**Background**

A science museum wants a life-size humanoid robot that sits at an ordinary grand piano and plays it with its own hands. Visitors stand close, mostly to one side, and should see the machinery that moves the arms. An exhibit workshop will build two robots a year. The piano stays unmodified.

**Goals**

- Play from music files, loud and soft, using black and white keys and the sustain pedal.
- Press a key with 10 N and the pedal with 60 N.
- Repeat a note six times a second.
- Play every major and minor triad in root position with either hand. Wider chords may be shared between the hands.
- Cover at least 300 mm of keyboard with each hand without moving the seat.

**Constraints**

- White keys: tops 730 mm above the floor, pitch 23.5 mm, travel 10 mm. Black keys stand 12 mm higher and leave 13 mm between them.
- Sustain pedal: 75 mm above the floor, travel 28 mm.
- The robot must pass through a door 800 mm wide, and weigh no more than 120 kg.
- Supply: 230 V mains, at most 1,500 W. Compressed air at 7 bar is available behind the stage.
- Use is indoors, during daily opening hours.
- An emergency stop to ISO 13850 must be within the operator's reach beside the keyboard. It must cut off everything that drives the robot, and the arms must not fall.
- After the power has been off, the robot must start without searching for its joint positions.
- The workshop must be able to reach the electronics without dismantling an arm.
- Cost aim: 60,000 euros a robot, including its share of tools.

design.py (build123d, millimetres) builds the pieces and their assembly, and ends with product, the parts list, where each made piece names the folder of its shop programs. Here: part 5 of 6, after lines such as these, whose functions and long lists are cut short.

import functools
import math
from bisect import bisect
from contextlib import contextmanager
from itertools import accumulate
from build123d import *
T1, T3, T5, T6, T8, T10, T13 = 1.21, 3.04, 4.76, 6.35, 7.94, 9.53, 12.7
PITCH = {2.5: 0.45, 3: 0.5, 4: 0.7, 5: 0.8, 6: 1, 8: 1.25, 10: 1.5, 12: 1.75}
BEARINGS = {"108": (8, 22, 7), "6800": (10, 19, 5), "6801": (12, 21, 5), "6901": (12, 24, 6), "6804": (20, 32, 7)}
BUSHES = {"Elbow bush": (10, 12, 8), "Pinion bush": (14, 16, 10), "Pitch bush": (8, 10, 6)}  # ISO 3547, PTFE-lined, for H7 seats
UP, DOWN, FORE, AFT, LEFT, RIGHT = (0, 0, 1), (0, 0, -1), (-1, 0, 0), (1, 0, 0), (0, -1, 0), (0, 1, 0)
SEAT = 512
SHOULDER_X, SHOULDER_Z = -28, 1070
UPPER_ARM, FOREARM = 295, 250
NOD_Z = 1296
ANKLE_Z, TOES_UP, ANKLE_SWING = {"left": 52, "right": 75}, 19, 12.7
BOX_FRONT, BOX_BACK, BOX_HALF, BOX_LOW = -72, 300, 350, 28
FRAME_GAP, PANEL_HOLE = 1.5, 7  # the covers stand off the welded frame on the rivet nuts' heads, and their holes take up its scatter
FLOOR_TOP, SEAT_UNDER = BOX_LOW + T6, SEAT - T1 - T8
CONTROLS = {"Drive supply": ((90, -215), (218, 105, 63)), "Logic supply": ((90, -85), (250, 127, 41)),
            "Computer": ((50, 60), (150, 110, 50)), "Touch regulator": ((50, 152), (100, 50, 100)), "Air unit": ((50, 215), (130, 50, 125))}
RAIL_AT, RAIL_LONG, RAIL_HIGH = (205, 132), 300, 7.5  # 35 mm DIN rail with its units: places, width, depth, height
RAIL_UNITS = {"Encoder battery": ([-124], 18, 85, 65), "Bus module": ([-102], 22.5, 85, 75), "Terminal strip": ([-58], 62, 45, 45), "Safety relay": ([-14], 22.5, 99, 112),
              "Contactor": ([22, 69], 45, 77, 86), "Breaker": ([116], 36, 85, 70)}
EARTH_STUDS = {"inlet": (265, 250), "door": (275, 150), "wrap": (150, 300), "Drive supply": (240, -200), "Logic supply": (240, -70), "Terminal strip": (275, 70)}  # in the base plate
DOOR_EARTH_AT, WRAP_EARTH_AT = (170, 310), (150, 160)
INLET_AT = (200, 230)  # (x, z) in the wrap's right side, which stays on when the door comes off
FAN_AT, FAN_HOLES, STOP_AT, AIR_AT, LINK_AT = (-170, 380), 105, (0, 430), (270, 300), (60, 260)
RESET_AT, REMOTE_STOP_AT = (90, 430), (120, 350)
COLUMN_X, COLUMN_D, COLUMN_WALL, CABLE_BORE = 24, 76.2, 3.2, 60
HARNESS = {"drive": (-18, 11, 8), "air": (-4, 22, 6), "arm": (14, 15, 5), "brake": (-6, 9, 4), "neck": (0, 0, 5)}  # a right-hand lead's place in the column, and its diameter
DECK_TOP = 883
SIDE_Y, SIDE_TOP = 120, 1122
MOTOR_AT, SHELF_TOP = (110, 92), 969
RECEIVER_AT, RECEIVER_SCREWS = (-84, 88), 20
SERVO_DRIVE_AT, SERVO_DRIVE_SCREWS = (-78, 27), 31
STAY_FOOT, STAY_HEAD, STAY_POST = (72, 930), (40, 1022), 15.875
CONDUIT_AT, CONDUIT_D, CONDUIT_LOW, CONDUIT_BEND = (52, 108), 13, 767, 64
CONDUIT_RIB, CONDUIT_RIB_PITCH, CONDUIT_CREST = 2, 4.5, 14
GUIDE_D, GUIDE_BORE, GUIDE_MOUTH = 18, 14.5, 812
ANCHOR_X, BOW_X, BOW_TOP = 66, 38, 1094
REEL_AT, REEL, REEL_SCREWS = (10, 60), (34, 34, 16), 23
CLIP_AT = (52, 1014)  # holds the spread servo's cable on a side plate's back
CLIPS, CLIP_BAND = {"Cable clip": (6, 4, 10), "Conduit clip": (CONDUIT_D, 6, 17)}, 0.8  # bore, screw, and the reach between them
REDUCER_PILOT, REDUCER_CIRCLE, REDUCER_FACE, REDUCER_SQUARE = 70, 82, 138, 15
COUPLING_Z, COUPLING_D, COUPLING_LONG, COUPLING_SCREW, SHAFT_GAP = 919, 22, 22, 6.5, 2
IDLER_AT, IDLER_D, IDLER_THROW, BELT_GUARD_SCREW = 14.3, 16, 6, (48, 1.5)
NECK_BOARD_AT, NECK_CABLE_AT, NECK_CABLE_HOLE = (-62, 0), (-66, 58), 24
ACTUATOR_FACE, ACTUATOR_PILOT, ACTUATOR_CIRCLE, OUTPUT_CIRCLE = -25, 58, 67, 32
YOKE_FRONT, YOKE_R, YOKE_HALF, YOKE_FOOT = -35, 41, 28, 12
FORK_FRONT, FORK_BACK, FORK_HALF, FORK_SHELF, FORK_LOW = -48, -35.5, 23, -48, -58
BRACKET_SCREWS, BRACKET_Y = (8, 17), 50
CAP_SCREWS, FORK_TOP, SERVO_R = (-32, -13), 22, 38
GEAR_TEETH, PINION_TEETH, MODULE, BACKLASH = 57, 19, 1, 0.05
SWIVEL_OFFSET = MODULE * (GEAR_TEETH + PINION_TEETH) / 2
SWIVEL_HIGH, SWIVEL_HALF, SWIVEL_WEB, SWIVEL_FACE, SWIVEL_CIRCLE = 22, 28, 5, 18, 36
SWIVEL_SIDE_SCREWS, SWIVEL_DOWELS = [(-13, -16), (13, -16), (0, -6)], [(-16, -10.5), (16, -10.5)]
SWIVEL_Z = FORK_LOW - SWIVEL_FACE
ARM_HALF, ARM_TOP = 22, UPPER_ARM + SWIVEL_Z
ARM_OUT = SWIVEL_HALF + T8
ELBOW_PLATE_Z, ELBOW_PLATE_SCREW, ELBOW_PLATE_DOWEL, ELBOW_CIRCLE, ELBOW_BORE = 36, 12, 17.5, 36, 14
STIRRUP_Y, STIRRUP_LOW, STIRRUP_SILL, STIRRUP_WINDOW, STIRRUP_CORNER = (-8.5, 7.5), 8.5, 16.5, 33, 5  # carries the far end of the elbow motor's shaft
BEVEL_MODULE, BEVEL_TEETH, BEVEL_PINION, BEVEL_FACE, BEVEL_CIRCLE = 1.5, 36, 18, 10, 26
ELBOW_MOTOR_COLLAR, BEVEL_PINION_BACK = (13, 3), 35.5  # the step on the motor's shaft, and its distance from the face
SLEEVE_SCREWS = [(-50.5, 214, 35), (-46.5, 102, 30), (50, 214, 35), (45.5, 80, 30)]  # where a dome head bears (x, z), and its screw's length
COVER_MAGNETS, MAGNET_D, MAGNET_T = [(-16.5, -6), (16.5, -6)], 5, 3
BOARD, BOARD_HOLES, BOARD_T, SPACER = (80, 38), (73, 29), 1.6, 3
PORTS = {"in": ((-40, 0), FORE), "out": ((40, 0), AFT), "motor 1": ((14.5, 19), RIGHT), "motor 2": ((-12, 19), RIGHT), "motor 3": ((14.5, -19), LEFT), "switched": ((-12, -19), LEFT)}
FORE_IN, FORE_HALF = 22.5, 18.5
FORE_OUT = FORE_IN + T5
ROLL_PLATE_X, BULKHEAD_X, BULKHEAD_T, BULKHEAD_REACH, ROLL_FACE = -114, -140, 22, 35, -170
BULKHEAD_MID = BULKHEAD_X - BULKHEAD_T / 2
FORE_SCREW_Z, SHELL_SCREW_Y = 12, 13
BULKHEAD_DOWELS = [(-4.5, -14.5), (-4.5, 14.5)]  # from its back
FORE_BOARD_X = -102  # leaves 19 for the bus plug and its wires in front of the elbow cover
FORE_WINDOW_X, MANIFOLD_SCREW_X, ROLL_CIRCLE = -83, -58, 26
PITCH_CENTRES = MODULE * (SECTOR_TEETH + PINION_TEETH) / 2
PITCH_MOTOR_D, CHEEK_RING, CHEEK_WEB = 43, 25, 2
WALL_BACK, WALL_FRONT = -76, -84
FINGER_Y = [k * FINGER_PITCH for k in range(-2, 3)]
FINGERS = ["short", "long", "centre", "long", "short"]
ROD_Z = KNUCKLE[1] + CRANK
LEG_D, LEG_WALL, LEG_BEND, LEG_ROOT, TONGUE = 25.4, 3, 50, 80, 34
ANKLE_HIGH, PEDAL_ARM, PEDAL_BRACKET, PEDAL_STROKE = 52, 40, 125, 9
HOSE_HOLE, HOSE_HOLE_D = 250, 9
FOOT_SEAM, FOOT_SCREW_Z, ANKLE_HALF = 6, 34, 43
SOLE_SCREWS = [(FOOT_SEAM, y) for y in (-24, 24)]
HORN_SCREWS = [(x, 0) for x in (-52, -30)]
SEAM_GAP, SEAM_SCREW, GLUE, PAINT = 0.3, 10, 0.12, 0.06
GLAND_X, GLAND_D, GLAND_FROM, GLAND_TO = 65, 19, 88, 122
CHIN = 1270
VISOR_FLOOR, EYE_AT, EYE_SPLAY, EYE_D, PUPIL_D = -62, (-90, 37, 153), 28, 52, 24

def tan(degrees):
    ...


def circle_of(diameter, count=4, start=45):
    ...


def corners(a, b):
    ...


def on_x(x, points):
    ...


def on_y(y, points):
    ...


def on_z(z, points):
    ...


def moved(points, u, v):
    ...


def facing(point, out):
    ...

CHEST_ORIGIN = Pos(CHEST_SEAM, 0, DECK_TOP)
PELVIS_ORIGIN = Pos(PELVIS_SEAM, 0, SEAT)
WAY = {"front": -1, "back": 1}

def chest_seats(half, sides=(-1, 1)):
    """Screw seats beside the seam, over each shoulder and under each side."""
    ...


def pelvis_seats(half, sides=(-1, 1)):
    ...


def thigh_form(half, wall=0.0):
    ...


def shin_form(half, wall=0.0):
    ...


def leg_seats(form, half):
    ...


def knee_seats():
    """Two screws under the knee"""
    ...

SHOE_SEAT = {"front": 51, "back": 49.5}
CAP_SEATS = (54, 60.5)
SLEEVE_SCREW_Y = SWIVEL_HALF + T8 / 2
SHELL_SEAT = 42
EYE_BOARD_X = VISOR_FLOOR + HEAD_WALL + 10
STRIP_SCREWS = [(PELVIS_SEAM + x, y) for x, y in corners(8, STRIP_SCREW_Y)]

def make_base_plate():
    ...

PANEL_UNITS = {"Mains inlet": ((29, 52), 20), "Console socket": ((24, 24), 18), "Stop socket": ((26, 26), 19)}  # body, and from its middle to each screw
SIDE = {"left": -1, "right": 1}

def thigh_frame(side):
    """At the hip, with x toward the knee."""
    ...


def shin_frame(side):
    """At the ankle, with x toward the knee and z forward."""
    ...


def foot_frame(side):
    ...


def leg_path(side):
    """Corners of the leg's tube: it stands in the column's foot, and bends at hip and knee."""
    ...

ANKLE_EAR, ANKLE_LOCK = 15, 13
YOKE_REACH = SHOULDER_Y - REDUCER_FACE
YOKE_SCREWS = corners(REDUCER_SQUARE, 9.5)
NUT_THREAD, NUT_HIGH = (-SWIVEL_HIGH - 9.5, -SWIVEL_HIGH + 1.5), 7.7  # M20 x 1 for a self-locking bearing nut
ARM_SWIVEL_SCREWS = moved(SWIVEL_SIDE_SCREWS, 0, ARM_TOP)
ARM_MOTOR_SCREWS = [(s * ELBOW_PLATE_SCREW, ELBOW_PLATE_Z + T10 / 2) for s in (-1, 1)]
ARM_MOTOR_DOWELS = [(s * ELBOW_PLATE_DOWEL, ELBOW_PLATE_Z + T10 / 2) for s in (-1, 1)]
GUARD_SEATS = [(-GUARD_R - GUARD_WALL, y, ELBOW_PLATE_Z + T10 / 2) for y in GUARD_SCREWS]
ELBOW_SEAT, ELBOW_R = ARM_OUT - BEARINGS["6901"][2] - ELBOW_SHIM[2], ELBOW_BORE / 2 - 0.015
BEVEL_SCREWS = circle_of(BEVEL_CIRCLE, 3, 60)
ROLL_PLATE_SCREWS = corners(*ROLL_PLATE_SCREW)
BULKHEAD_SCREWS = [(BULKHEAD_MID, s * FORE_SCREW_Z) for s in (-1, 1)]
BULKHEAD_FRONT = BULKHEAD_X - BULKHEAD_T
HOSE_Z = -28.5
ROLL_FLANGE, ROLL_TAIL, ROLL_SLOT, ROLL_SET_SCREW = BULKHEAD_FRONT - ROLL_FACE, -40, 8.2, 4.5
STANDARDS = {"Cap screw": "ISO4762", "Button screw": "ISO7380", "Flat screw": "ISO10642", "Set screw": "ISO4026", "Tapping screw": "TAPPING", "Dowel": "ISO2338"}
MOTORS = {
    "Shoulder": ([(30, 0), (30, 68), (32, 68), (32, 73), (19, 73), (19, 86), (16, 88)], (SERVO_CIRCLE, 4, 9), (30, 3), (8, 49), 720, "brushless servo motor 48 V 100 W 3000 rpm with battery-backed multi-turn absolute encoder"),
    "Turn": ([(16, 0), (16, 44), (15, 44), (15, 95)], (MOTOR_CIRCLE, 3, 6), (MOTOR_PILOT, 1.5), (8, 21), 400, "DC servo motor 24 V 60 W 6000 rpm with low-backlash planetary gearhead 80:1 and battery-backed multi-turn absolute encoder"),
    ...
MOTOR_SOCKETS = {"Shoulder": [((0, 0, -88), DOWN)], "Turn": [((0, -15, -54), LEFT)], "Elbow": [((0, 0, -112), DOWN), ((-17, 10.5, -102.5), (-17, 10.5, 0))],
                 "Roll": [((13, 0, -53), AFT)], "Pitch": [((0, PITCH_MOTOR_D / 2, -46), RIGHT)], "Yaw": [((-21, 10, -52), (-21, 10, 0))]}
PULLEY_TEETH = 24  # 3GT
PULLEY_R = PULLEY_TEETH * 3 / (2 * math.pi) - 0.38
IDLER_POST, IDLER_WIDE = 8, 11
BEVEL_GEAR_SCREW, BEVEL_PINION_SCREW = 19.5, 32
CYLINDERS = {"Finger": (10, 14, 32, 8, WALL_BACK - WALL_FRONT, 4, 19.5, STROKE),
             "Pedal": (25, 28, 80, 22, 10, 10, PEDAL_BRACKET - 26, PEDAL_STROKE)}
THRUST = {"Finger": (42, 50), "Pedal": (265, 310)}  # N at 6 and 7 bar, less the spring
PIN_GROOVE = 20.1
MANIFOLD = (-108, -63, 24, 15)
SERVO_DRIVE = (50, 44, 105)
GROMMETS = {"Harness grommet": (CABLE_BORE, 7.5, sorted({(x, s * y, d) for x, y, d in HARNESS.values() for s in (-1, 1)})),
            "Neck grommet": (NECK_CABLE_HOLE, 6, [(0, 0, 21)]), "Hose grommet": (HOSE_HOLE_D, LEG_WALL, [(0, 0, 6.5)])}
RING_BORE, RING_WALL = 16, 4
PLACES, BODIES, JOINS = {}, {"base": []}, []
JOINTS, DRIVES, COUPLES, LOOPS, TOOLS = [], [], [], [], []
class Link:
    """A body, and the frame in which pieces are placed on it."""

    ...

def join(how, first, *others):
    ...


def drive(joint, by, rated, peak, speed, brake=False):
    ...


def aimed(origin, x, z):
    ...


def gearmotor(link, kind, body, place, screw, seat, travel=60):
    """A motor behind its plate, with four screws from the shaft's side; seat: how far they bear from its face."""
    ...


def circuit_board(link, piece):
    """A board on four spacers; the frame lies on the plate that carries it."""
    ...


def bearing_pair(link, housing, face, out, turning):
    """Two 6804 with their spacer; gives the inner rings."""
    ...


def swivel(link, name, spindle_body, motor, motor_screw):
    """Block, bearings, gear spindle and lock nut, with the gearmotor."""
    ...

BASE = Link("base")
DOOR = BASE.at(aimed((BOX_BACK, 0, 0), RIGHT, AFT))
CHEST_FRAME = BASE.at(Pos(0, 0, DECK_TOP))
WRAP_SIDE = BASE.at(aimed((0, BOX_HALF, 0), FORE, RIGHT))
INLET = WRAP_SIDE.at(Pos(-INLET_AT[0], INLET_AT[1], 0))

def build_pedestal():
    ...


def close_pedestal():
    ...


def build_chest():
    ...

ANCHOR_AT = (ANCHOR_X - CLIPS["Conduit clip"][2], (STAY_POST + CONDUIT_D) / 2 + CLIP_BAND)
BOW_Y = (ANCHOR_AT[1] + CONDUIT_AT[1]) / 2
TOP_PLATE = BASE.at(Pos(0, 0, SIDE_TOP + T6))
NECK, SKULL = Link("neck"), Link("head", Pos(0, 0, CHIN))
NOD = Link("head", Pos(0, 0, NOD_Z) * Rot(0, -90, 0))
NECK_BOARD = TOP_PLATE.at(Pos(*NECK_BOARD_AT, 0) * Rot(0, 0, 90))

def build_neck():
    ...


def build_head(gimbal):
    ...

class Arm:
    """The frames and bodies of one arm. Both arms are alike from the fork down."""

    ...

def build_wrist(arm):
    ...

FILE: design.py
def build_forearm(arm):
    fore, wrist = arm.fore, arm.wrist
    spindle = wrist.on(wrist.body).at(aimed((FOREARM + BULKHEAD_FRONT, 0, 0), UP, FORE))
    housing = fore.put("Bulkhead", place=Pos(BULKHEAD_X, 0, 0))
    rings = bearing_pair(fore, housing, (BULKHEAD_FRONT, 0, 0), FORE, wrist.body)
    for s in (-1, 1):
        fore.dowels(housing, on_y(s * FORE_IN, moved(BULKHEAD_DOWELS, BULKHEAD_X, 0)), (0, s, 0))
    join("press", spindle.put("Roll spindle", UP), *rings)
    spindle.put("Lock nut", DOWN, facing((0, 0, -BULKHEAD_T), DOWN))
    with fore.group(f"{arm.side} roll drive", AFT):
        fore.put("Roll motor plate", place=Pos(ROLL_PLATE_X, 0, 0))
        roll = gearmotor(fore, "Roll", wrist.body, aimed((ROLL_PLATE_X, 0, 0), UP, FORE), "Button screw M3x10", T6)
    fore.screws("Cap screw M3x35", on_x(ROLL_PLATE_X, ROLL_PLATE_SCREWS), AFT)
    spindle.step([spindle.copy("Set screw M4x4", facing((-8, 0, ROLL_TAIL + ROLL_SET_SCREW), FORE))], FORE, 24)
    for s, place in ((1, Location()), (-1, Rot(180, 0, 0))):
        fore.put("Forearm plate", (0, s, 0), place)
        fore.screws("Button screw M4x10", on_y(s * FORE_OUT, BULKHEAD_SCREWS), (0, s, 0))
    gear = fore.put("Bevel gear", AFT, aimed((0, 0, 0), AFT, RIGHT))
    fore.screws("Flat screw M4x10", on_y(FORE_OUT, BEVEL_SCREWS), RIGHT)
    shaft = fore.put("Elbow shaft", RIGHT, facing((0, 0, 0), RIGHT), 100)
    fore.step([fore.copy("Set screw M4x8", facing((ELBOW_R + 8, BEVEL_GEAR_SCREW, 0), AFT))], AFT, 30)
    for out in (LEFT, RIGHT):
        fore.put("Elbow shim", out, facing(Vector(out) * ELBOW_SEAT, out), 20)
    circuit_board(arm.fore_board, "Driver board")
    circuit_board(arm.valve_board, "Valve board")
    fore.put("Manifold", DOWN)
    fore.screws("Cap screw M2.5x8", [(MANIFOLD_SCREW_X, s * (FORE_IN + T5 / 2), -FORE_HALF - 3) for s in (-1, 1)], DOWN)
    fore.joint(f"{arm.side} wrist roll", wrist.body, (BULKHEAD_MID, 0, 0), (arm.s, 0, 0), [-35, 35])
    drive(f"{arm.side} wrist roll", roll, 2.7, 3.9, 120)
    build_wrist(arm)
    return gear, shaft


def dress_arm(arm):
    upper, fore = arm.upper, arm.fore
    for name, s in SIDE.items():
        if s > 0:
            upper.put("Conduit fitting", RIGHT, Pos(GLAND_X, 0, GLAND_FROM), 30)
        upper.put(f"Sleeve {name}", (0, s, 0), travel=70)
        fore.put(f"Forearm shell {name}", (0, s, 0), travel=70)
        for x, z, long in SLEEVE_SCREWS:
            upper.screws(f"Button screw M4x{long}", [(x, s * SLEEVE_SCREW_Y, z)], (x, 0, 0))
        for k in (-1, 1):
            fore.screws("Button screw M4x12", [(BULKHEAD_MID, s * SHELL_SCREW_Y, k * SHELL_SEAT)], (0, 0, k))


def magnets(link, seat, s, way):
    """The two magnets of an elbow cover (way 1) or of its arm plate (-1), glued in."""
    glued = link.step([link.copy("Magnet", facing(p, (0, s * way, 0))) for p in on_y(s * (ARM_OUT - 1), COVER_MAGNETS)], (0, -s * way, 0), 20)
    join("glue", seat, *glued)
    return glued


def arm_plate(arm, s):
    """Goes on the dowels with its bearing and magnets; gives the inner ring and the magnets."""
    upper, out = arm.upper, (0, s, 0)
    with upper.group(f"{arm.side} arm plate {(3 + s) // 2}", out):
        plate = upper.put("Arm plate", place=Rot(0, 0, 90 - 90 * s))
        fitted = upper.bearing("6901", plate, (0, s * ARM_OUT, 0), out, arm.fore.body), magnets(upper, plate, s, -1)
    upper.screws("Button screw M4x14", on_y(s * ARM_OUT, ARM_SWIVEL_SCREWS), out)
    return fitted


def build_upper_arm(arm):
    side, upper, fore = arm.side, arm.upper, arm.fore
    rotor = upper.on(f"{side} elbow pinion")
    housing, pair, gears = swivel(upper.at(Pos(0, 0, ARM_TOP)), f"{side} arm turn", arm.fork.body, "Turn", "Cap screw M3x10")
    COUPLES.append({"follows": f"{side} arm turn pinion", "drive": f"{side} arm turn", "ratio": arm.s * GEAR_TEETH / PINION_TEETH, "between": gears})
    drive(f"{side} arm turn", pair, 9, 15, 150)  # peak: 0.095 N m x 240 x 0.66 at 2.9 A; the gearhead sets the rating
    for s in (-1, 1):
        upper.dowels(housing, on_y(s * SWIVEL_HALF, moved(SWIVEL_DOWELS, 0, ARM_TOP)), (0, s, 0))
    rings, keepers = {}, {}
    rings[-1], keepers[-1] = arm_plate(arm, -1)
    with upper.group(f"{side} elbow drive", RIGHT):
        mount = upper.put("Elbow motor plate", place=Pos(0, 0, ELBOW_PLATE_Z))
        for s in (-1, 1):
            upper.dowels(mount, on_y(s * SWIVEL_HALF, ARM_MOTOR_DOWELS), (0, s, 0))
        join("press", mount, upper.put("Elbow bush", DOWN, Pos(0, 0, STIRRUP_LOW), 20))
        pinion = rotor.put("Bevel pinion", RIGHT, travel=50)
        rotor.put("Pinion spacer", UP, Pos(0, 0, BEVEL_PINION_BACK), 20)
        pair = gearmotor(upper, "Elbow", rotor.body, aimed((0, 0, ELBOW_PLATE_Z + T10), AFT, DOWN), "Cap screw M3x16", T10)
        rotor.screws("Set screw M4x5", [(0, 10, BEVEL_PINION_SCREW)], RIGHT)
    upper.screws("Button screw M4x14", on_y(-ARM_OUT, ARM_MOTOR_SCREWS), LEFT)
    circuit_board(arm.upper_board, "Elbow board")
    with fore.group(fore.body, None, path=[[0, 9, 0], [0, 0, -120]]):
        gear, shaft = build_forearm(arm)
    rings[1], keepers[1] = arm_plate(arm, 1)
    upper.screws("Button screw M4x14", on_y(ARM_OUT, ARM_MOTOR_SCREWS), RIGHT)
    join("press", shaft, *rings.values())
    for s in (-1, 1):
        fore.put("Washer M5", (0, s, 0), facing((0, s * ARM_OUT, 0), (0, s, 0)), 20)
        fore.screws("Button screw M5x10", [(0, s * (ARM_OUT + 1.2), 0)], (0, s, 0))
    upper.put("Elbow guard", DOWN, travel=90)
    upper.screws("Button screw M3x14", GUARD_SEATS, FORE)
    dress_arm(arm)
    for name, s in SIDE.items():
        with upper.group(f"{side} elbow cover {name}", (0, s, 0), 30):
            pegs = magnets(upper, upper.put(f"Elbow cover {name}"), s, 1)
        JOINS.extend([peg, keeper, "magnet"] for peg, keeper in zip(pegs, keepers[s]))
    upper.joint(f"{side} elbow", fore.body, (0, 0, 0), RIGHT, [-40, 20])  # below -24 the shoulder lifts first, or the hand meets the knee
    upper.joint(rotor.body, rotor.body, (0, 0, ELBOW_PLATE_Z), UP)
    COUPLES.append({"follows": rotor.body, "drive": f"{side} elbow", "ratio": -BEVEL_TEETH / BEVEL_PINION, "between": [pinion, gear]})
    # Peak: 0.095 N m x 480 x 0.7 at 2.9 A; the driver's heat sets the rating, at 1.75 A. Less the forearm's weight, five fingers on the key bed, kept to 54 N, ask 18 N m
    drive(f"{side} elbow", pair, 19, 31, 75, True)


def build_arm(arm):
    side, yoke, shoulder = arm.side, arm.yoke, arm.fork
    yoke.put("Yoke", RIGHT)
    yoke.screws("Cap screw M6x25", on_y(YOKE_FOOT - YOKE_REACH, YOKE_SCREWS), RIGHT)
    pair = yoke.unit("Spread servo", "Spread flange", shoulder.body, Location(), AFT, 120)
    yoke.screws("Cap screw M4x12", on_x(YOKE_FRONT + 4.5, circle_of(ACTUATOR_CIRCLE, 6, 0)), FORE)
    with shoulder.group(f"{side} arm", FORE, 200):
        with shoulder.group(arm.upper.body, None):
            build_upper_arm(arm)
        shoulder.put("Shoulder fork", UP)
        shoulder.screws("Cap screw M5x20", on_z(FORK_SHELF, circle_of(SWIVEL_CIRCLE, start=0)), UP)
    shoulder.screws("Cap screw M5x20", on_x(FORK_FRONT, circle_of(OUTPUT_CIRCLE)), FORE)
    outer = yoke.on(shoulder.body)
    outer.put("Cap bracket", RIGHT)
    outer.screws("Button screw M3x16", [(FORK_FRONT - 7, y, 0) for y in BRACKET_SCREWS], FORE)
    shoulder.put(f"Shoulder cap {side}", UP, travel=130)
    outer.screws("Button screw M4x10", [(CAP_SCREWS[0], CAP_SEATS[0], 0)], RIGHT)
    outer.screws("Button screw M4x16", [(CAP_SCREWS[1], CAP_SEATS[1], 0)], RIGHT)
    shoulder.on("base").joint(f"{side} shoulder pitch", yoke.body, (0, -arm.s * YOKE_REACH, 0), RIGHT, [-20, 45])
    shoulder.on(yoke.body).joint(f"{side} shoulder spread", shoulder.body, (0, 0, 0), (arm.s, 0, 0), [-5, 35])
    shoulder.joint(f"{side} arm turn", arm.upper.body, (0, 0, SWIVEL_Z), (0, 0, arm.s), [-45, 45])
    drive(f"{side} shoulder spread", pair, 24, 36, 90, True)


def dress_trunk():
    for side, s in SIDE.items():
        BASE.put(f"Pelvis strip {side}", (0, s, 0), PELVIS_ORIGIN)
        BASE.screws("Cap screw M4x14", on_z(SEAT + 6, [p for p in STRIP_SCREWS if p[1] * s > 0]), UP)
    BASE.step([BASE.copy("Pelvis front", PELVIS_ORIGIN)], path=[[-4, 0, 0], [0, 0, 112], [-250, 0, 0]])
    BASE.put("Pelvis back", AFT, PELVIS_ORIGIN, 200)
    for half in WAY:
        BASE.at(PELVIS_ORIGIN).seated("Tapping screw 3.5x13", pelvis_seats(half), coats=2)


def dress_chest():
    for half, way in WAY.items():
        BASE.put(f"Chest {half}", (way, 0, 0), CHEST_ORIGIN, 220)
        BASE.at(CHEST_ORIGIN).seated("Tapping screw 3.5x13", sum(chest_seats(half), []))


def build_leg(side):
    driven, s = side == "right", SIDE[side]
    thigh, shin, foot = BASE.at(thigh_frame(side)), BASE.at(shin_frame(side)), Link("right foot" if driven else "base", foot_frame(side))
    tube, tongue = f"Leg tube {side}-1", f"Ankle tongue-{1 + driven}"
    join("glue", tube, shin.put("Shin former", RIGHT))
    if driven:
        rod = shin.on("pedal rod").at(Pos(0, 0, PEDAL_ARM))
        pair = shin.unit("Pedal cylinder", "Pedal rod", rod.body, facing((PEDAL_BRACKET, 0, PEDAL_ARM), FORE), AFT, 110)
        rod.put("Thin nut M10", FORE, facing((40, 0, 0), AFT))
        rod.put("Pedal clevis", FORE)
        join("press", tube, shin.put("Hose grommet", UP, Pos(HOSE_HOLE, 0, LEG_D / 2), 40))
    join("glue", tube, shin.put("Calf former", RIGHT), thigh.put("Hip former", RIGHT), thigh.put("Thigh former", RIGHT), thigh.put("Knee former", DOWN))
    join("press", tongue, shin.put("Ankle bush", RIGHT, facing((0, -4.75, 0), RIGHT), 20))
    with foot.group(f"{side} foot", DOWN):
        foot.put("Sole")
        ankle = foot.put("Ankle block", UP)
        foot.screws("Flat screw M5x12", on_z(0, SOLE_SCREWS), DOWN)
        if driven:
            foot.put("Pedal horn", UP)
            foot.screws("Flat screw M5x12", on_z(0, HORN_SCREWS), DOWN)
    join("press", ankle, foot.put("Dowel 8x30", RIGHT, facing((0, -ANKLE_EAR, ANKLE_HIGH), RIGHT)))
    if driven:
        rod.put("Clevis pin", LEFT, facing((0, -10, 0), RIGHT))
        rod.put("Circlip", UP, aimed((0, PIN_GROOVE - 10, 0), DOWN, RIGHT), 30)
        shin.joint("right ankle", foot.body, (0, 0, 0), LEFT, [0, ANKLE_SWING])
        shin.joint(rod.body, rod.body, (PEDAL_BRACKET, 0, PEDAL_ARM), FORE, [0, PEDAL_STROKE], "slide")
        LOOPS.append({"between": [foot.body, rod.body], "type": "slot", "at": rod.point((0, 0, 0)), "axis": shin.way(RIGHT), "along": shin.way(UP)})
        drive(rod.body, pair, *THRUST["Pedal"], 60)
    else:
        foot.screws("Set screw M6x10", [(0, -T10 / 2 - 10, ANKLE_HIGH + ANKLE_LOCK)], LEFT)
    for half, piece in (("front", "Toe"), ("back", "Heel")):
        foot.put(piece, (WAY[half], 0, 0), travel=200)
        for k in (-1, 1):
            foot.screws("Button screw M4x16", [(FOOT_SEAM + WAY[half] * SEAM_SCREW, k * SHOE_SEAT[half], FOOT_SCREW_Z)], (0, k, 0))
    for edge, way in (("inner", s), ("outer", -s)):
        thigh.put(f"Thigh {edge} {side}", (0.8, way, 0) if edge == "inner" else (0, way, 0), travel=80)
        thigh.seated("Tapping screw 3.5x13", leg_seats(thigh_form, "back" if way > 0 else "front"))
    thigh.put("Knee cover", AFT, travel=160)
    thigh.seated("Tapping screw 3.5x13", knee_seats())
    for turn in (0, 180):
        half = shin.at(Rot(turn, 0, 0))
        half.put("Shin shell", RIGHT, travel=90)
        half.seated("Tapping screw 3.5x13", leg_seats(shin_form, "back"))


ARMS = [Arm(side) for side in SIDE]


def build_up():
    build_pedestal()
    dress_trunk()
    build_chest()
    gimbal = build_neck()
    for arm in ARMS:
        build_arm(arm)
    dress_chest()
    build_head(gimbal)
    close_pedestal()
    for side in SIDE:
        build_leg(side)


# ---------------------------------------------------------------- cables and hoses
# In the limbs each lead is tied to a plate's window on both sides of a joint; the ties are left off
BLACK, GREY, RED, HOSE, EARTH = "black rubber", "grey plastic", "#a8281e plastic", "#d8d2c0 plastic", "#9bb52c plastic"


def strand(d, finish, through):
    return {"d": d, "finish": finish, "through": [[body, [round(v, 2) for v in p], [round(v, 3) for v in way]] for body, p, way in through]}


def cable(d, finish, *stops, bend=None):
    """Runs through the stops (body, point); each corner is rounded to the bend's radius, or as far as there is room."""
    points = [p for _, p in stops]
    ways = [(b - a).normalized() for a, b in zip(points, points[1:])]
    turns = [0, *(tan(a.get_angle(b) / 2) for a, b in zip(ways, ways[1:])), 0]
    room = [(b - a).length / max(s + t, 0.001) for a, b, s, t in zip(points, points[1:], turns, turns[1:])]
    through = [(*stops[0], ways[0])]
    for k in range(1, len(stops) - 1):
        cut = turns[k] * min(bend or 4 * d, room[k - 1], room[k])
        through += [(stops[k][0], points[k] - ways[k - 1] * cut, ways[k - 1]), (stops[k][0], points[k] + ways[k] * cut, ways[k])]
    through.append((*stops[-1], ways[-1]))
    return strand(d, finish, [a for a, b in zip(through, through[1:]) if (b[1] - a[1]).length > 1] + through[-1:])


def port(board, name, run):
    """The mouth of a board's plug, and a point straight out from it."""
    (x, y), (u, v, _) = PORTS[name]
    return [board(x + u * k, y + v * k, SPACER + BOARD_T + 2.8) for k in (0, run)]


def terminal(unit, u, v, copy=0):
    """A point on top of a control unit."""
    if unit in CONTROLS:
        (x, y), (_, _, high) = CONTROLS[unit]
        return x + u, y + v, FLOOR_TOP + high
    places, _, _, high = RAIL_UNITS[unit]
    return RAIL_AT[0] + u, RAIL_AT[1] + places[copy] + v, FLOOR_TOP + high * (1 if abs(u) < 22 else 0.6)


def rise(point, level):
    return [BASE(*point), BASE(*point[:2], level)]


def pedestal_cables():
    def jumper(d, finish, a, b, level):
        return cable(d, finish, *rise(terminal(*a), level), *rise(terminal(*b), level)[::-1])

    def from_door(d, finish, at, deep, end, inward, level):
        """With a loop that lets the door be drawn off 250 and stood on the floor; its earth lead is the last to take strain."""
        x, y, z = end
        return cable(d, finish, DOOR(*at, -deep), BASE(inward, *at), BASE(inward, y, level), BASE(x, y, level), BASE(*end))

    def to_stud(name, level):
        x, y = EARTH_STUDS[name]
        return [BASE(x, y - 34, level), BASE(x, y - 34, FLOOR_TOP + 2.6), BASE(x, y - 14, FLOOR_TOP + 2.6)]

    def from_lug(panel, u, v):
        return [panel(u, v - 14, -T1 - 2.6), panel(u, v - 34, -T1 - 2.6)]

    strip, behind = "Terminal strip", {name: high + T1 for name, ((_, high), _) in PANEL_UNITS.items()}
    return [cable(7, BLACK, INLET(0, 0, -behind["Mains inlet"]), *rise(terminal("Breaker", INLET_AT[0] - RAIL_AT[0], 0), INLET_AT[1])[::-1]),
            # the inlet's earth has 200 more slack than live and neutral, so it is the last to take strain
            cable(3, EARTH, *(INLET(-9, -18, -behind["Mains inlet"] - run) for run in (0, 25)), BASE(252, 262, 212), BASE(252, 165, 212), BASE(262, 165, 130), *to_stud("inlet", 130)),
            cable(3, EARTH, *from_lug(DOOR, *DOOR_EARTH_AT), BASE(110, 165, 276), BASE(110, 150, 246), *to_stud("door", 246)),
            cable(3, EARTH, *from_lug(WRAP_SIDE, -WRAP_EARTH_AT[0], WRAP_EARTH_AT[1]), *to_stud("wrap", 100)),
            *(cable(3, EARTH, *rise(terminal(name, u, v), 135), *to_stud(name, 135)) for name, u, v in (("Drive supply", 95, -19), ("Logic supply", 95, -19), (strip, 19, -11))),
            jumper(7, BLACK, ("Breaker", -32, 8), ("Drive supply", 70, -35), 215), jumper(7, BLACK, ("Breaker", -32, -8), ("Logic supply", 70, -35), 200),
            jumper(7, RED, ("Drive supply", 95, 25), ("Contactor", -14, 12, 1), 185), jumper(7, RED, ("Logic supply", 95, 0), ("Contactor", -14, -8, 1), 170),
            jumper(7, RED, ("Contactor", 14, 8, 1), ("Contactor", 14, -8), 165), jumper(4, GREY, ("Contactor", -31, 14), ("Contactor", -31, 0, 1), 115),
            jumper(5, RED, ("Logic supply", 95, 35), (strip, -14, -18), 135), jumper(7, RED, ("Contactor", 31, 0), (strip, 16, 14), 180),
            jumper(4, GREY, (strip, 16, -4), ("Safety relay", 40, 0), 125), jumper(4, GREY, ("Safety relay", -40, 4), ("Contactor", -31, 0), 125),
            jumper(4, GREY, ("Safety relay", -10, 0), ("Air unit", 50, -10), 235), jumper(5, GREY, (strip, -16, -4), ("Computer", 60, -10), 115),
            *(jumper(2, colour, ("Encoder battery", u, 0), (strip, u, -20), 130) for u, colour in ((5, RED), (8, BLACK))), jumper(4, GREY, (strip, -2, -14), ("Bus module", -2, -4), 135),
            jumper(3, GREY, ("Encoder battery", 32, 0), ("Bus module", 32, 0), 105),
            jumper(4, GREY, ("Bus module", -32, 5), ("Air unit", 30, -10), 190), jumper(4, GREY, ("Bus module", -36, -5), ("Touch regulator", 35, -10), 150),
            jumper(8, HOSE, ("Air unit", -15, 5), ("Touch regulator", -15, 10), 205),
            jumper(4, GREY, ("Air unit", 10, 0), ("Touch regulator", 10, 0), 190),  # from the air unit's dump valve to those of the tanks
            from_door(5, GREY, STOP_AT, 45, terminal("Safety relay", 12, -5), 100, 400),
            from_door(4, GREY, RESET_AT, 45, terminal("Safety relay", 0, 5), 150, 380),
            from_door(5, GREY, REMOTE_STOP_AT, behind["Stop socket"], terminal("Safety relay", 19, 6), 125, 300),
            from_door(5, GREY, LINK_AT, behind["Console socket"], terminal("Computer", 60, -35), 240, 410),
            *(from_door(2, colour, (FAN_AT[0] + 54, FAN_AT[1] - 40 + k), 25 + T1, terminal(strip, 16 - k, -19), 150 - k, 240 - k) for k, colour in ((0, RED), (3, BLACK))),
            from_door(8, HOSE, AIR_AT, 22, terminal("Air unit", 55, 12), 20, 235)]


def up_column(lead, s, unit, u, v, level, top):
    x, y, _ = HARNESS[lead]
    return [*rise(terminal(unit, u, v), level), BASE(COLUMN_X + x, s * y, level + 70), BASE(COLUMN_X + x, s * y, top)]


def conduit(arm, across):
    """From its clip over the bow, down through the guide, and in a hanging loop to the back of the upper arm; across: where a lead lies in it.
    220 of its 740 hang outside. The far corner of the shoulder's ranges asks 440 with bends of 3 d, and the bow pays out 230."""
    at = lambda x, y, z: BASE(x + across, arm.s * y, z)
    return [at(*ANCHOR_AT, STAY_FOOT[1] - 8), at(*ANCHOR_AT, STAY_FOOT[1] + 14), at(BOW_X, ANCHOR_AT[1], BOW_TOP), at(BOW_X, CONDUIT_AT[1], BOW_TOP), at(*CONDUIT_AT, DECK_TOP + 12),
            at(*CONDUIT_AT, GUIDE_MOUTH), at(*CONDUIT_AT, CONDUIT_LOW), arm.upper(GLAND_X + across, 0, CONDUIT_LOW - SHOULDER_Z + UPPER_ARM), arm.upper(GLAND_X + across, 0, GLAND_FROM + 6)]


def corrugation(arm):
    """The rib that winds round a conduit's hanging loop: the half that goes with the chest, and the half that goes with the arm."""
    stops = cable(CONDUIT_D, "steel", *conduit(arm, 0)[-4:], bend=CONDUIT_BEND)["through"]
    line = Wire([Edge.make_line(a, b) if u == v else Edge.make_tangent_arc(a, u, b) for (_, a, u), (_, b, v) in zip(stops, stops[1:])])
    r, across, quarter = (CONDUIT_CREST - CONDUIT_RIB) / 2, (line % 0).cross(line % 0.5).normalized(), CONDUIT_RIB_PITCH / 4
    halves = {BASE.body: [], arm.upper.body: []}
    for k in range(int((line.length - 10) / quarter)):
        t = k * quarter / line.length
        out = across.rotate(Axis((0, 0, 0), line % t), 90 * k)
        way = ((line % t).cross(out) * 2 * math.pi * r + (line % t) * CONDUIT_RIB_PITCH).normalized()
        body = BASE.body if t < 0.4 else arm.upper.body
        halves[body].append((body, line @ t + out * r, way))
    return [strand(CONDUIT_RIB, "steel", half) for half in halves.values()]


def joined(first, *others):
    """One cable from stretches with bends of their own."""
    return first | {"through": first["through"] + [p for other in others for p in other["through"][1:]]}


def chest_cables(arm):
    s, upper, fore = arm.s, arm.upper, arm.fore
    at = lambda x, y, z: BASE(x, s * y, z)
    drive_top, motor_top = DECK_TOP + SERVO_DRIVE[2], SHELF_TOP + MOTORS["Shoulder"][0][-1][1]
    feed, air, loop = conduit(arm, -2.4), conduit(arm, 2.8), CONDUIT_BEND
    clip_d, _, clip_reach = CLIPS["Cable clip"]
    tank, clip_x, clip_z = RECEIVER_AT[0] + 27.5, CLIP_AT[0] + clip_d / 2 + CLIP_BAND, CLIP_AT[1] + clip_reach
    return [
        cable(8, BLACK, *up_column("drive", s, "Terminal strip", 3, 4 + 9 * s, 260 + 10 * s, 1024), at(-62, 11, 1024), at(-62, 11, drive_top)),
        cable(4, RED, *up_column("brake", s, "Terminal strip", 4 + 5 * s, 25, 345 + 5 * s, 1006), at(COLUMN_X + HARNESS["brake"][0], 34, 1006), at(-62, 41, 1006), at(-62, 41, drive_top)),
        cable(7, BLACK, at(-94, 22, drive_top), at(-94, 22, 1044), at(4, 24, 1044), at(4, 24, 1102), at(76, 24, 1102), at(*MOTOR_AT, 1110), at(*MOTOR_AT, motor_top)),
        cable(3, RED, at(SERVO_DRIVE_AT[0] + SERVO_DRIVE[0] / 2, 41, 949), at(-38, 41, 949), at(-38, 41, 887), at(MOTOR_AT[0], 41, 887), at(MOTOR_AT[0], 41, 949), at(MOTOR_AT[0], MOTOR_AT[1] - 28.5, 949)),
        cable(6, BLACK, at(-76, 35, drive_top), at(-76, 35, 1020), at(14, 33, 1020), at(14, 33, 1102), at(66, 33, 1102), at(66, 44, clip_z), at(clip_x, 90, clip_z), at(clip_x, 160, clip_z),
              at(36, 160, SHOULDER_Z), arm.yoke(22, -76, 0), arm.yoke(22, -38, 0)),
        cable(6, HOSE, *up_column("air", s, "Touch regulator", -20 + 12 * s, -12, 320, 914), at(20, RECEIVER_AT[1], 914), at(tank, RECEIVER_AT[1], 914)),
        cable(CONDUIT_D, "steel", *conduit(arm, 0), bend=loop),  # its leads run inside it; within the chest it is drawn smooth
        *corrugation(arm),
        cable(1, "steel", at(REEL_AT[0] + REEL[0] / 2, REEL_AT[1], SIDE_TOP - 7), at(BOW_X, BOW_Y, BOW_TOP + RING_BORE / 2 + RING_WALL)),
        joined(cable(5, BLACK, *up_column("arm", s, "Terminal strip", -9, 10 + 7 * s, 300 + 8 * s, 891), at(ANCHOR_AT[0] - 2.4, ANCHOR_AT[1], 914), feed[0]), cable(5, BLACK, *feed, bend=loop),
               cable(5, BLACK, feed[-1], upper(GLAND_X - 2.4, -1, 111), upper(37, -4, 112), upper(30, -38, 114), upper(32, -38, 205), *port(arm.upper_board, "in", 17)[::-1])),
        joined(cable(4, HOSE, at(tank, RECEIVER_AT[1] + 2, 935), at(30, RECEIVER_AT[1] + 2, 935), at(34, 70, 895), at(ANCHOR_AT[0] + 2.8, 45, 895), at(ANCHOR_AT[0] + 2.8, ANCHOR_AT[1], 895), air[0]),
               cable(4, HOSE, *air, bend=loop),  # behind the elbow motor it lies in an S, which the elbow draws out as it bends
               cable(4, HOSE, air[-1], upper(GLAND_X + 2.8, 3, 114), upper(36, 5, 114), upper(36, 22, 96), upper(36, 22, 74), upper(36, -17, 74), upper(36, -17, 40)),
               cable(4, HOSE, upper(36, -17, 40), upper(36, -17, -36), fore(-20, 0, -36), fore(-45, 0, -31), fore(MANIFOLD[1], 0, -31), bend=36))]


def arm_cables(arm):
    upper, fore, wrist, gimbal, hand = arm.upper, arm.fore, arm.wrist, arm.gimbal, arm.hand
    elbow_top, tail = ELBOW_PLATE_Z + T10 + MOTORS["Elbow"][0][-1][1], WALL_BACK + CYLINDERS["Finger"][2] + 4
    leads = [
        cable(4, BLACK, *port(arm.upper_board, "motor 2", 9), upper(SWIVEL_OFFSET, -30, 160), upper(SWIVEL_OFFSET, -15, 160)),
        cable(4, BLACK, *port(arm.upper_board, "motor 3", 12), upper(-42, -12, 134), upper(-38, 0, 178), upper(0, 0, 176), upper(0, 0, elbow_top)),
        cable(2.5, RED, *port(arm.upper_board, "switched", 9), upper(-34, -22, 152), upper(-17, -10.5, 148)),
        # its loop in front of the elbow motor holds 70 of slack; the elbow's range takes 25
        cable(5, RED, *port(arm.upper_board, "out", 20), upper(-33, -38, 88), upper(-35, 10, 88), upper(-35, 10, 56), upper(-31, -32, 60), upper(-27, -32, 28), fore(-27, -32, 0),
              *port(arm.fore_board, "in", 9)[::-1]),
        cable(3, BLACK, port(arm.fore_board, "motor 3", 0)[0], fore(FORE_BOARD_X - 14, -30, 28), fore(-88, -6, 28), fore(-69, 0, 26), fore(ROLL_PLATE_X + 53, 0, 13)),
        # the pitch motor's lead lies in a bight beside the bulkhead, which the wrist's roll draws out
        cable(3, BLACK, *port(arm.fore_board, "motor 1", 12), fore(-148, -27, -27), fore(-146, -43, 10), fore(-161, -40, 12), wrist(75, -29, 0), wrist(PITCH_CENTRES + PITCH_MOTOR_D / 2, -29, 0)),
        # the yaw motor's lead hangs in the hoses' loop, and comes back into a socket that faces the hand
        cable(3, BLACK, *port(arm.fore_board, "motor 2", 10), fore(-112, -27, -31), fore(-165, -25, -27), fore(-184, -13, -33), fore(-184, -10, -106),
              gimbal(-52, -10, -106), gimbal(-52, 25, -74), gimbal(-21, 10, -74), bend=60),
        cable(3, RED, *port(arm.fore_board, "out", 16), *(fore(x, s * 28, 27) for s in (-1, 1) for x in (-133, -158)[::s]), *port(arm.valve_board, "in", 16)[::-1]),
        cable(3, GREY, *port(arm.valve_board, "motor 2", 10), fore(-94, 33.5, -29), fore(-94, 23.3, -29))]
    for k, y in enumerate(FINGER_Y, -2):
        out = 3 * (k % 2)
        leads.append(cable(3, HOSE, fore(MANIFOLD[0], 9.5 * k, HOSE_Z), fore(-115, 9.5 * k, HOSE_Z), fore(-133, 3.05 * k, HOSE_Z), fore(-168, 3.05 * k, HOSE_Z), fore(-186, 3.05 * k, HOSE_Z),
                           fore(-186 + out, 3.05 * k, -110 - out), hand(-70 - out, 3.05 * k, -112 - out), hand(-72 - out, y / 2, -38), hand(-25, y, -18), hand(-26, y, ROD_Z), hand(tail, y, ROD_Z), bend=60))
    return leads


def neck_cables():
    x, y = NECK_CABLE_AT
    motor_socket = SIDE_TOP + T6 + SWIVEL_HIGH - SWIVEL_WEB + MOTOR_SOCKETS["Roll"][0][0][2]
    nod = NOD_Z + PITCH_CENTRES - CHIN
    return [
        cable(5, BLACK, *up_column("neck", 0, "Terminal strip", -9, -10, 330, 1062), BASE(x, -10, 1062), BASE(x, -y - 4, 1085), *port(NECK_BOARD, "in", 21)[::-1]),
        cable(3, BLACK, *port(NECK_BOARD, "motor 3", 11), BASE(-34, y - 12, 1139), BASE(x, y + 8, 1142), BASE(x, y - 4, 1108), BASE(-20, 16, 1104), BASE(10, 12, 1054), BASE(66, 0, 1054),
              BASE(66, 0, motor_socket), BASE(SWIVEL_OFFSET + 13, 0, motor_socket)),
        cable(3, BLACK, *port(NECK_BOARD, "motor 1", 11), BASE(-92, 10, 1106), BASE(0, 2, 1100), BASE(0, 2, SIDE_TOP + 20), NECK(0, 2, NOD_Z + 24), NECK(-36, 2, NOD_Z + 24),
              SKULL(-40, -30, 70), SKULL(-30, -30, nod + 40), SKULL(0, -28, nod + 40), SKULL(0, -28, nod + 16)),
        cable(3, RED, *port(NECK_BOARD, "switched", 11), BASE(-34, -36, 1146), BASE(x + 4, -y - 10, 1146), BASE(x + 6, -y + 4, 1108), BASE(-30, -8, 1104), BASE(0, -2, 1100), BASE(0, -2, SIDE_TOP + 20),
              NECK(0, -2, NOD_Z + 22), NECK(-30, -2, NOD_Z + 22), SKULL(-34, 0, EYE_AT[2]), SKULL(EYE_BOARD_X + BOARD_T, 0, EYE_AT[2]))]


def pedal_hose():
    """Runs inside the right leg's tube."""
    root, hip, knee, _ = leg_path("right")
    shin = BASE.at(shin_frame("right"))
    middle = shin(HOSE_HOLE + 30, 0, 0)
    return joined(cable(4, HOSE, *rise(terminal("Air unit", -52, 0), 330), BASE(root.X, root.Y, 440), BASE(*hip), BASE(*knee), middle, bend=LEG_BEND),
                  cable(4, HOSE, middle, shin(HOSE_HOLE, 0, 0), shin(HOSE_HOLE, 0, PEDAL_ARM), shin(PEDAL_BRACKET + CYLINDERS["Pedal"][2] + 4, 0, PEDAL_ARM)))


def cables():
    return [*pedestal_cables(), *(lead for arm in ARMS for lead in chest_cables(arm) + arm_cables(arm)), *neck_cables(), pedal_hose()]


# ---------------------------------------------------------------- materials and catalogue
SILVER, GREEN, DARK, BRIGHT = "#cdc5b4 paint", "#93b873 paint", "#2b2724 paint", "aluminium"
ALUMINIUM, STEEL = "aluminium 6061-T6", "mild steel S235"

MADE = [
    (STEEL, "black paint", ["Base plate", "Seat plate", "Post", "Seat rail", "Column", "Column foot", "Column head", "Leg tube left", "Leg tube right", "Ankle tongue", "Pedal bracket"]),
    (STEEL, SILVER, ["Waist plate"]),
    ("steel DC01", DARK, ["Lid", "Wrap", "Door"]),
    (ALUMINIUM, BRIGHT, ["Deck", "Stay", "Stay post", "Sole", "Ankle block", "Yoke", "Shoulder fork", "Cap bracket", "Swivel block", "Elbow motor plate", "Forearm plate",
                         "Roll motor plate", "Bulkhead", "Fork base", "Motor cheek", "Idle cheek", "Hand frame", "Long lever", "Short lever", "Middle link", "Fingertip",
                         "Neck post", "Neck ribs", "Centre lever", "Pinion bridge", "Gear cover"]),
    (ALUMINIUM, "black anodised aluminium", ["Side plate", "Top plate", "Motor shelf", "Pillar", "Arm plate"]),
    ("aluminium 7075-T6", BRIGHT, ["Gimbal", "Roll spindle", "Yaw shaft"]),
    ("aluminium 5052-H32", BRIGHT, ["Head bracket"]),
    ("steel C45", "blackened steel", ["Gear spindle", "Pinion", "Elbow shaft", "Bearing spacer", "Pitch sector", "Pitch pinion", "Pinion spacer", "Clevis", "Pedal horn"]),
    ("stainless steel 303", "stainless steel", ["Drive shaft", "Knuckle shaft"]),
    ("phosphor bronze", "bronze", ["Finger bush", "Ankle bush"]),
    ("acetal (POM)", "black plastic", ["Conduit guide"]),
    ("ABS", SILVER, ["Head left", "Head right", "Chest front", "Chest back", "Pelvis front", "Pelvis back", "Thigh outer left", "Thigh inner left", "Thigh outer right", "Thigh inner right", "Shin shell"]),
    ("PA12", SILVER, ["Head cover", "Ear left", "Ear right", "Sleeve left", "Sleeve right", "Forearm shell left", "Forearm shell right", "Toe", "Heel", "Belt guard"]),
    ("PA12", GREEN, ["Shoulder cap left", "Shoulder cap right", "Elbow cover left", "Elbow cover right", "Knee cover"]),
    ("PA12", "black plastic", ["Upper rib left", "Upper rib right", "Lower rib left", "Lower rib right", "Pelvis strip left", "Pelvis strip right",
                               "Hip former", "Thigh former", "Knee former", "Calf former", "Shin former", "Elbow guard", "Head rib", "Crown lug", "Nape lug"]),
    ("PA12", "#3a2f2c paint", ["Visor"]),
    ("resin", "chrome paint", ["Mouth"]),
    ("acrylic", "#5aa9f0 plastic", ["Eye"]),
    ("acrylic", "#101828 plastic", ["Pupil"]),
    ("FR4", "green plastic", ["Driver board", "Elbow board", "Valve board", "Lamp board"])]


def thread(male, d, start, way, long, pitch=None):
    return {"male": male, "d": d, "pitch": pitch or PITCH[d], "from": tuple(Vector(start)), "to": tuple(Vector(start) + Vector(way) * long)}


def holes(d, points, way, long):
    return [thread(False, d, p, way, long) for p in points]


def bought(name, grams, finish, threads=(), material="steel"):
    return {"bought": name, "grams": grams, "finish": finish, "material": material, **({"threads": list(threads)} if threads else {})}


def catalogue():
    reducer = "right-angle strain wave reducer, size 20, 100:1, crossed-roller output"
    servo = "flat servo actuator 48 V 100 W, strain wave 100:1, with crossed-roller bearing, spring brake and battery-backed multi-turn absolute encoder"
    brake, idler = "spring-applied brake 24 V 6 W 0.6 N m", f"eccentric belt idler 16 x 11 on ball bearings, throw {IDLER_THROW}"
    parts = {
        "Reducer": bought(reducer, 1350, "blackened steel", holes(5, on_y(SIDE_Y, circle_of(REDUCER_CIRCLE, 6, 0)), LEFT, 13)),
        "Reducer flange": bought(reducer, 420, "steel", holes(6, on_y(REDUCER_FACE, YOKE_SCREWS), LEFT, 15)),
        "Reducer input": bought(reducer, 80, "steel"),
        "Spread servo": bought(servo, 920, "blackened steel", holes(4, on_x(ACTUATOR_FACE, circle_of(ACTUATOR_CIRCLE, 6, 0)), AFT, 9)),
        "Spread flange": bought(servo, 230, "steel", holes(5, on_x(FORK_BACK, circle_of(OUTPUT_CIRCLE)), AFT, 10)),
        "Brake": bought(brake, 290, "zinc steel"),
        "Brake hub": bought(brake, 25, "steel"),
        "Bevel gear": bought("bevel gear, module 1.5, 36 teeth, hardened, lapped with its pinion", 112, "blackened steel", [*holes(4, on_z(FORE_IN, BEVEL_SCREWS), DOWN, 7), thread(False, 4, (17, 0, BEVEL_GEAR_SCREW), FORE, 17 - ELBOW_BORE / 2)]),
        "Bevel pinion": bought("bevel pinion, module 1.5, 18 teeth, hardened, bore 10 with keyway", 38, "blackened steel", [thread(False, 4, (0, 10, BEVEL_PINION_SCREW), LEFT, 5)]),
        "Chest belt": bought("timing belt 354-3GT-9", 8, "black rubber", material="rubber"),
        "Chest pulley": bought(f"timing pulley 3GT, {PULLEY_TEETH} teeth, bore 8", 10, "aluminium", [thread(False, 4, (4, 0, 0), AFT, PULLEY_R - 4)], "aluminium"),
        "Coupling": bought("single-disc coupling 22 x 22, bores 8, 1.1 N m", 18, "aluminium", holes(4, [(4, 0, s * COUPLING_SCREW) for s in (-1, 1)], AFT, COUPLING_D / 2 - 4), "aluminium"),
        "Lock nut": bought("self-locking bearing nut M20 x 1, with friction ring", 23, "steel", [thread(False, 20, (0, 0, 0), UP, NUT_HIGH, 1)]),
        "Panel nut": bought("panel nut M22 x 1", 8, "zinc steel", [thread(False, 22, (0, 0, 0), UP, 5, 1)]),
        "Toothed washer": bought("toothed lock washer DIN 6798 A4.3", 0.15, "zinc steel"),
        "Thin nut M4": {"bought": "ISO4035 M4"},
        "Nut M4": {"bought": "ISO4032 M4"},
        "Thin nut M12": {"bought": "ISO4035 M12"},
        "Circlip": {"bought": "DIN6799 8"},
        "Magnet": {"bought": f"MAGNET {MAGNET_D}x{MAGNET_T}"},
        "Rivet nut": bought("knurled rivet nut M5, large head 12 x 1.5", 2.8, "zinc steel", [thread(False, 5, (0, 0, -FRAME_GAP), UP, 11 + FRAME_GAP)]),
        "Key": bought("parallel key DIN 6885 A 3 x 3 x 12", 0.8, "steel"),
        "Curl pin": bought("spring pin ISO 8752 2 x 14", 0.2, "steel"),
        "Yaw pin": bought("spring pin ISO 8752 2 x 12", 0.2, "steel"),
        "Clevis pin": bought("hardened clevis pin 10 x 24 with head and groove", 17, "zinc steel"),
        "Idler post": bought(idler, 11, "zinc steel", [thread(False, 5, (0, IDLER_THROW, 0), DOWN, IDLER_POST - 0.3)]),
        "Idler roller": bought(idler, 12, "steel"),
        "Conduit fitting": bought("collared end ferrule for 13 conduit", 4, "chrome", material="brass"),
        "Conduit clip": bought("steel P-clip 13, DIN 3016, M6", 6, "zinc steel"),
        "Reel": bought("spring reel, 10 N, with 0.5 m of steel cord", 35, "black plastic", material="PA6"),
        "Reel eye": bought("hose guide ring 16 x 24 x 10", 3, "black plastic", material="PA6"),
        "Cable clip": bought("nylon P-clip 6", 0.4, "black plastic", material="PA6"),
        "Thin nut M10": bought("thin nut M10 x 1.25", 6, "zinc steel", [thread(False, 10, (0, 0, 0), UP, 5, 1.25)]),
        "Earth lug": bought("crimp ring terminal M4", 0.9, "zinc steel", material="copper"),
        "Washer M3": bought("washer DIN 9021 M3", 0.3, "zinc steel"),
        "Washer M5": bought("washer DIN 9021 M5", 1.5, "zinc steel"),
        "Spacer": bought("nylon spacer 3.2 x 6 x 3", 0.1, "white plastic", material="PA6"),
        "Elbow shim": bought("laminated steel shim ring 12 x 15, peeled from 1.5 in layers of 0.05", 0.5, "steel"),
        "Pedal clevis": bought("clevis DIN 71752 G10x20", 70, "zinc steel", [thread(False, 10, (40, 0, 0), FORE, 20, 1.25)]),
        "Tip cap": bought("rubber end cap 6 x 6", 1, "black rubber", material="rubber"),
        "Manifold": bought("manifold with five fast-switching 3/2 solenoid valves 24 V 1 W, 2 ms, and five throttles", 70, "aluminium", material="aluminium"),
        "Receiver": bought("air receiver 0.25 l, 10 bar", 330, "#8d897c paint", holes(5, [(s * RECEIVER_SCREWS, 0, 0) for s in (-1, 1)], UP, 13), "aluminium"),
        "Servo drive": bought("two-axis servo drive 48 V, 2 x 8 A peak, RS-485, with braking resistor and separately fed 24 V brake outputs", 320, "black paint", material="aluminium"),
        "Drive supply": bought("power supply 230 V to 48 V 600 W", 1500, "zinc steel"),
        "Logic supply": bought("power supply 230 V to 24 V 750 W", 1640, "zinc steel"),
        "Computer": bought("fanless computer 24 V 15 W with RS-485 and Ethernet", 850, "black paint", material="aluminium"),
        "Touch regulator": bought("two-channel proportional pressure regulator 1 to 6 bar, 24 V 4 W, set by 0 to 10 V, with a 24 V 2 W dump valve on each outlet that vents it when unpowered", 600, "grey paint", material="aluminium"),
        "Bus module": bought("RS-485 I/O module 24 V: four inputs, four 0.5 A outputs, two 0 to 10 V outputs", 110, "grey plastic", material="PA6"),
        "Encoder battery": bought("DIN-rail encoder back-up battery 3.6 V 8.5 Ah, primary, with fuse and low-voltage contact", 110, "black plastic", material="PA6"),
        "Air unit": bought("filter-regulator, set to 6 bar, with pressure switch, dump valve and pedal valve, 24 V", 780, "grey paint", material="aluminium"),
        "DIN rail": bought(f"DIN rail 35 x 7.5 x {RAIL_LONG}", 100, "zinc steel"),
        "Terminal strip": bought("DIN-rail terminal strip with eight fuses and earth terminal", 180, "grey plastic", material="PA6"),
        "Safety relay": bought("two-channel safety relay 24 V with monitored reset", 190, "yellow plastic", material="PA6"),
        "Contactor": bought("four-pole DC contactor 24 V coil, 32 A, with mirror contact", 480, "grey plastic", material="PA6"),
        "Breaker": bought("residual-current circuit breaker 230 V C10 A 30 mA", 220, "white plastic", material="PA6"),
        "Levelling foot": bought("levelling foot 90, M12", 330, "black plastic", [thread(True, 12, (0, 0, BOX_LOW), UP, 22)]),
        "Fan": bought("fan 120 x 25, 24 V 3 W", 150, "black plastic", holes(4, on_z(0, corners(FAN_HOLES / 2, FAN_HOLES / 2)), DOWN, 12), "PBT"),
        "Stop button": bought("emergency stop button 22 mm, two break contacts", 60, "red plastic", [thread(True, 22, (0, 0, 0), DOWN, 12, 1)], "PA6"),
        "Reset button": bought("push button 22 mm, one make contact", 40, "blue plastic", [thread(True, 22, (0, 0, 0), DOWN, 12, 1)], "PA6"),
        "Air coupling": bought("bulkhead air coupling M22 x 1", 70, "brass", [thread(True, 22, (0, 0, 0), DOWN, 12, 1)], "brass")}
    for name, label, grams in (("Mains inlet", "IEC 60320 C14 inlet 230 V 10 A with filter, fuse and switch", 90), ("Console socket", "Ethernet panel socket", 25),
                               ("Stop socket", "four-pole locking panel socket for a remote emergency stop", 25)):
        parts[name] = bought(label, grams, "black plastic", holes(3, [(s * PANEL_UNITS[name][1], 0, 0) for s in (-1, 1)], DOWN, 7), "PA6")
    for kind, (_, (circle, size, depth), _, (d, long), grams, label) in MOTORS.items():
        shaft = round(d * d * (long + 14) * 0.006)
        parts[f"{kind} motor"] = bought(label, grams - shaft, "#b5b0a2 paint", holes(size, on_z(0, circle_of(circle)), DOWN, depth))
        parts[f"{kind} motor shaft"] = bought(label, shaft, "steel")
    for kind, (inside, outside, _, nose, nose_long, rod, reach, stroke) in CYLINDERS.items():
        label, fine = f"air cylinder, {inside} bore, {stroke} stroke, spring return" + ", slotted rod" * (kind != "Pedal"), kind == "Pedal"
        parts[f"{kind} cylinder"] = bought(label, 190 if fine else outside + 2, "stainless steel", [thread(True, nose, (0, 0, 0), UP, nose_long, 1.5 if fine else 1)])
        parts[f"{kind} rod"] = bought(label, 80 if fine else 4, "chrome", [thread(True, rod, (0, 0, reach), DOWN, 2 * rod + 3, 1.25 if fine else None)])
    for name, (inside, outside, long) in BUSHES.items():
        parts[name] = bought(f"PTFE-lined wrapped bush ISO 3547 {inside} x {outside} x {long}", round((inside + 1) * long / 42, 1), "zinc steel")
    for name, (hole, _, ways) in GROMMETS.items():
        parts[name] = bought(f"split rubber grommet {hole}" + ", pierced to suit" * (len(ways) > 1), round(hole ** 2 / 130, 1), "black rubber", material="rubber")
    for kind in BEARINGS:
        parts[f"Inner ring {kind}"] = parts[f"Outer ring {kind}"] = {"bought": f"BEARING {kind}"}
    for name, grams in (("Inner ring 108", 4), ("Outer ring 108", 10)):
        parts[name] = bought("self-aligning ball bearing 108, 8 x 22 x 7", grams, "steel")
    for name in PLACES:
        if (kind := name.rpartition(" ")[0]) in STANDARDS:
            parts[name] = {"bought": f"{STANDARDS[kind]} {name.rpartition(' ')[2]}"}
            if kind in ("Button screw", "Tapping screw") and name != "Button screw M5x10":  # those of the pedestal's dark panels stay black
                parts[name]["finish"] = "zinc steel"
    parts["Dowel 3x14"] = bought("hardened dowel pin ISO 8734 3 x 14", 0.8, "steel")
    return parts


def pieces():
    made = {name: {"folder": name.lower().replace(" ", "_"), "material": material, "finish": finish} for material, finish, names in MADE for name in names}
    for name in ("Chest front", "Chest back", "Shin shell", "Toe", "Heel", "Sleeve left", "Sleeve right", "Forearm shell left", "Forearm shell right"):
        made[name]["inside"] = "black paint"
    for name in ("Gear spindle", "Roll spindle"):
        made[name]["threads"] = [thread(True, 20, (0, 0, NUT_THREAD[0]), UP, NUT_THREAD[1] - NUT_THREAD[0], 1)]
    return made | catalogue()


# Poses of an arm, with the hand level. The first five are at playing height, with the knuckles 42 over the white keys: at home, seven keys out,
# three keys in; forward, where the centre finger stands over a black key (D major); and further, where the outer fingers do (A flat major).
ARM_AXES = ("shoulder pitch", "shoulder spread", "arm turn", "elbow", "wrist roll", "wrist pitch", "wrist yaw")
POSES = {"home": (2, 0, 0, 0, 0, -2, 0), "out": (6.4, 12, -22.9, -10.5, -8.5, -0.2, 24.3), "in": (4, 0, 16.4, -1.9, -1.2, -2, -16.4),
         "sharp": (5.5, 0, 2.8, -3.7, -0.3, -1.8, -8.8), "flat": (11.2, 5, -8, -11.3, -3.3, -0.5, -0.2),
         "hop": (4.1, 7, -8.5, 4.6, -6.4, -9.7, 7.9), "high": (18.1, 12, -9.3, 1.1, -8.9, -20.9, 9.5)}
KEY_BEDS = {"short": (8.6, 4.2), "long": (8.4, 4.2), "centre": (6.8, 3.5)}  # a rod's travel to the bed of a white key, and of a black one


def show():
    def hands(pose):
        return {f"{side} {joint}": angle for side in SIDE for joint, angle in zip(ARM_AXES, POSES[pose])}

    def keys(*down, black=()):
        return {f"{side} finger {number} rod": KEY_BEDS[reach][number in black] * (number in down) for side in SIDE for number, reach in enumerate(FINGERS, 1)}

    moves = [(hands("hop") | {"neck nod": 12}, 0.5), (hands("out") | {"neck turn": 30, "pedal rod": PEDAL_STROKE}, 0.6), (keys(1, 3, 5), 0.2), (keys(2, 4), 0.2), (keys(), 0.15),
             (hands("hop") | {"neck turn": 0, "pedal rod": 0}, 0.5), (hands("in") | {"neck turn": -30}, 0.6), *((keys(n), 0.18) for n in range(1, 6)), (keys(), 0.15),
             (hands("high") | {"neck turn": 0, "neck nod": -12}, 0.8), (hands("home") | {"neck nod": 10, "pedal rod": PEDAL_STROKE}, 0.7), (keys(1, 3, 5), 0.25), (keys(), 0.15),
             (hands("sharp"), 0.25), (keys(1, 3, 5, black=[3]), 0.25), (keys(), 0.15),
             (hands("flat"), 0.35), (keys(1, 3, 5, black=[1, 5]), 0.25), (keys() | {"neck nod": 0, "pedal rod": 0}, 0.4)]
    return [{"light": True, "seconds": 0.2}, *({"move": move, "seconds": seconds} for move, seconds in moves)]


def copies(name, piece):
    return [place * piece for place in PLACES[name]]


if __name__ == "__main__":
    build_up()
    assembly = Compound(children=[
        *copies("Base plate", make_base_plate()),  # Base plate
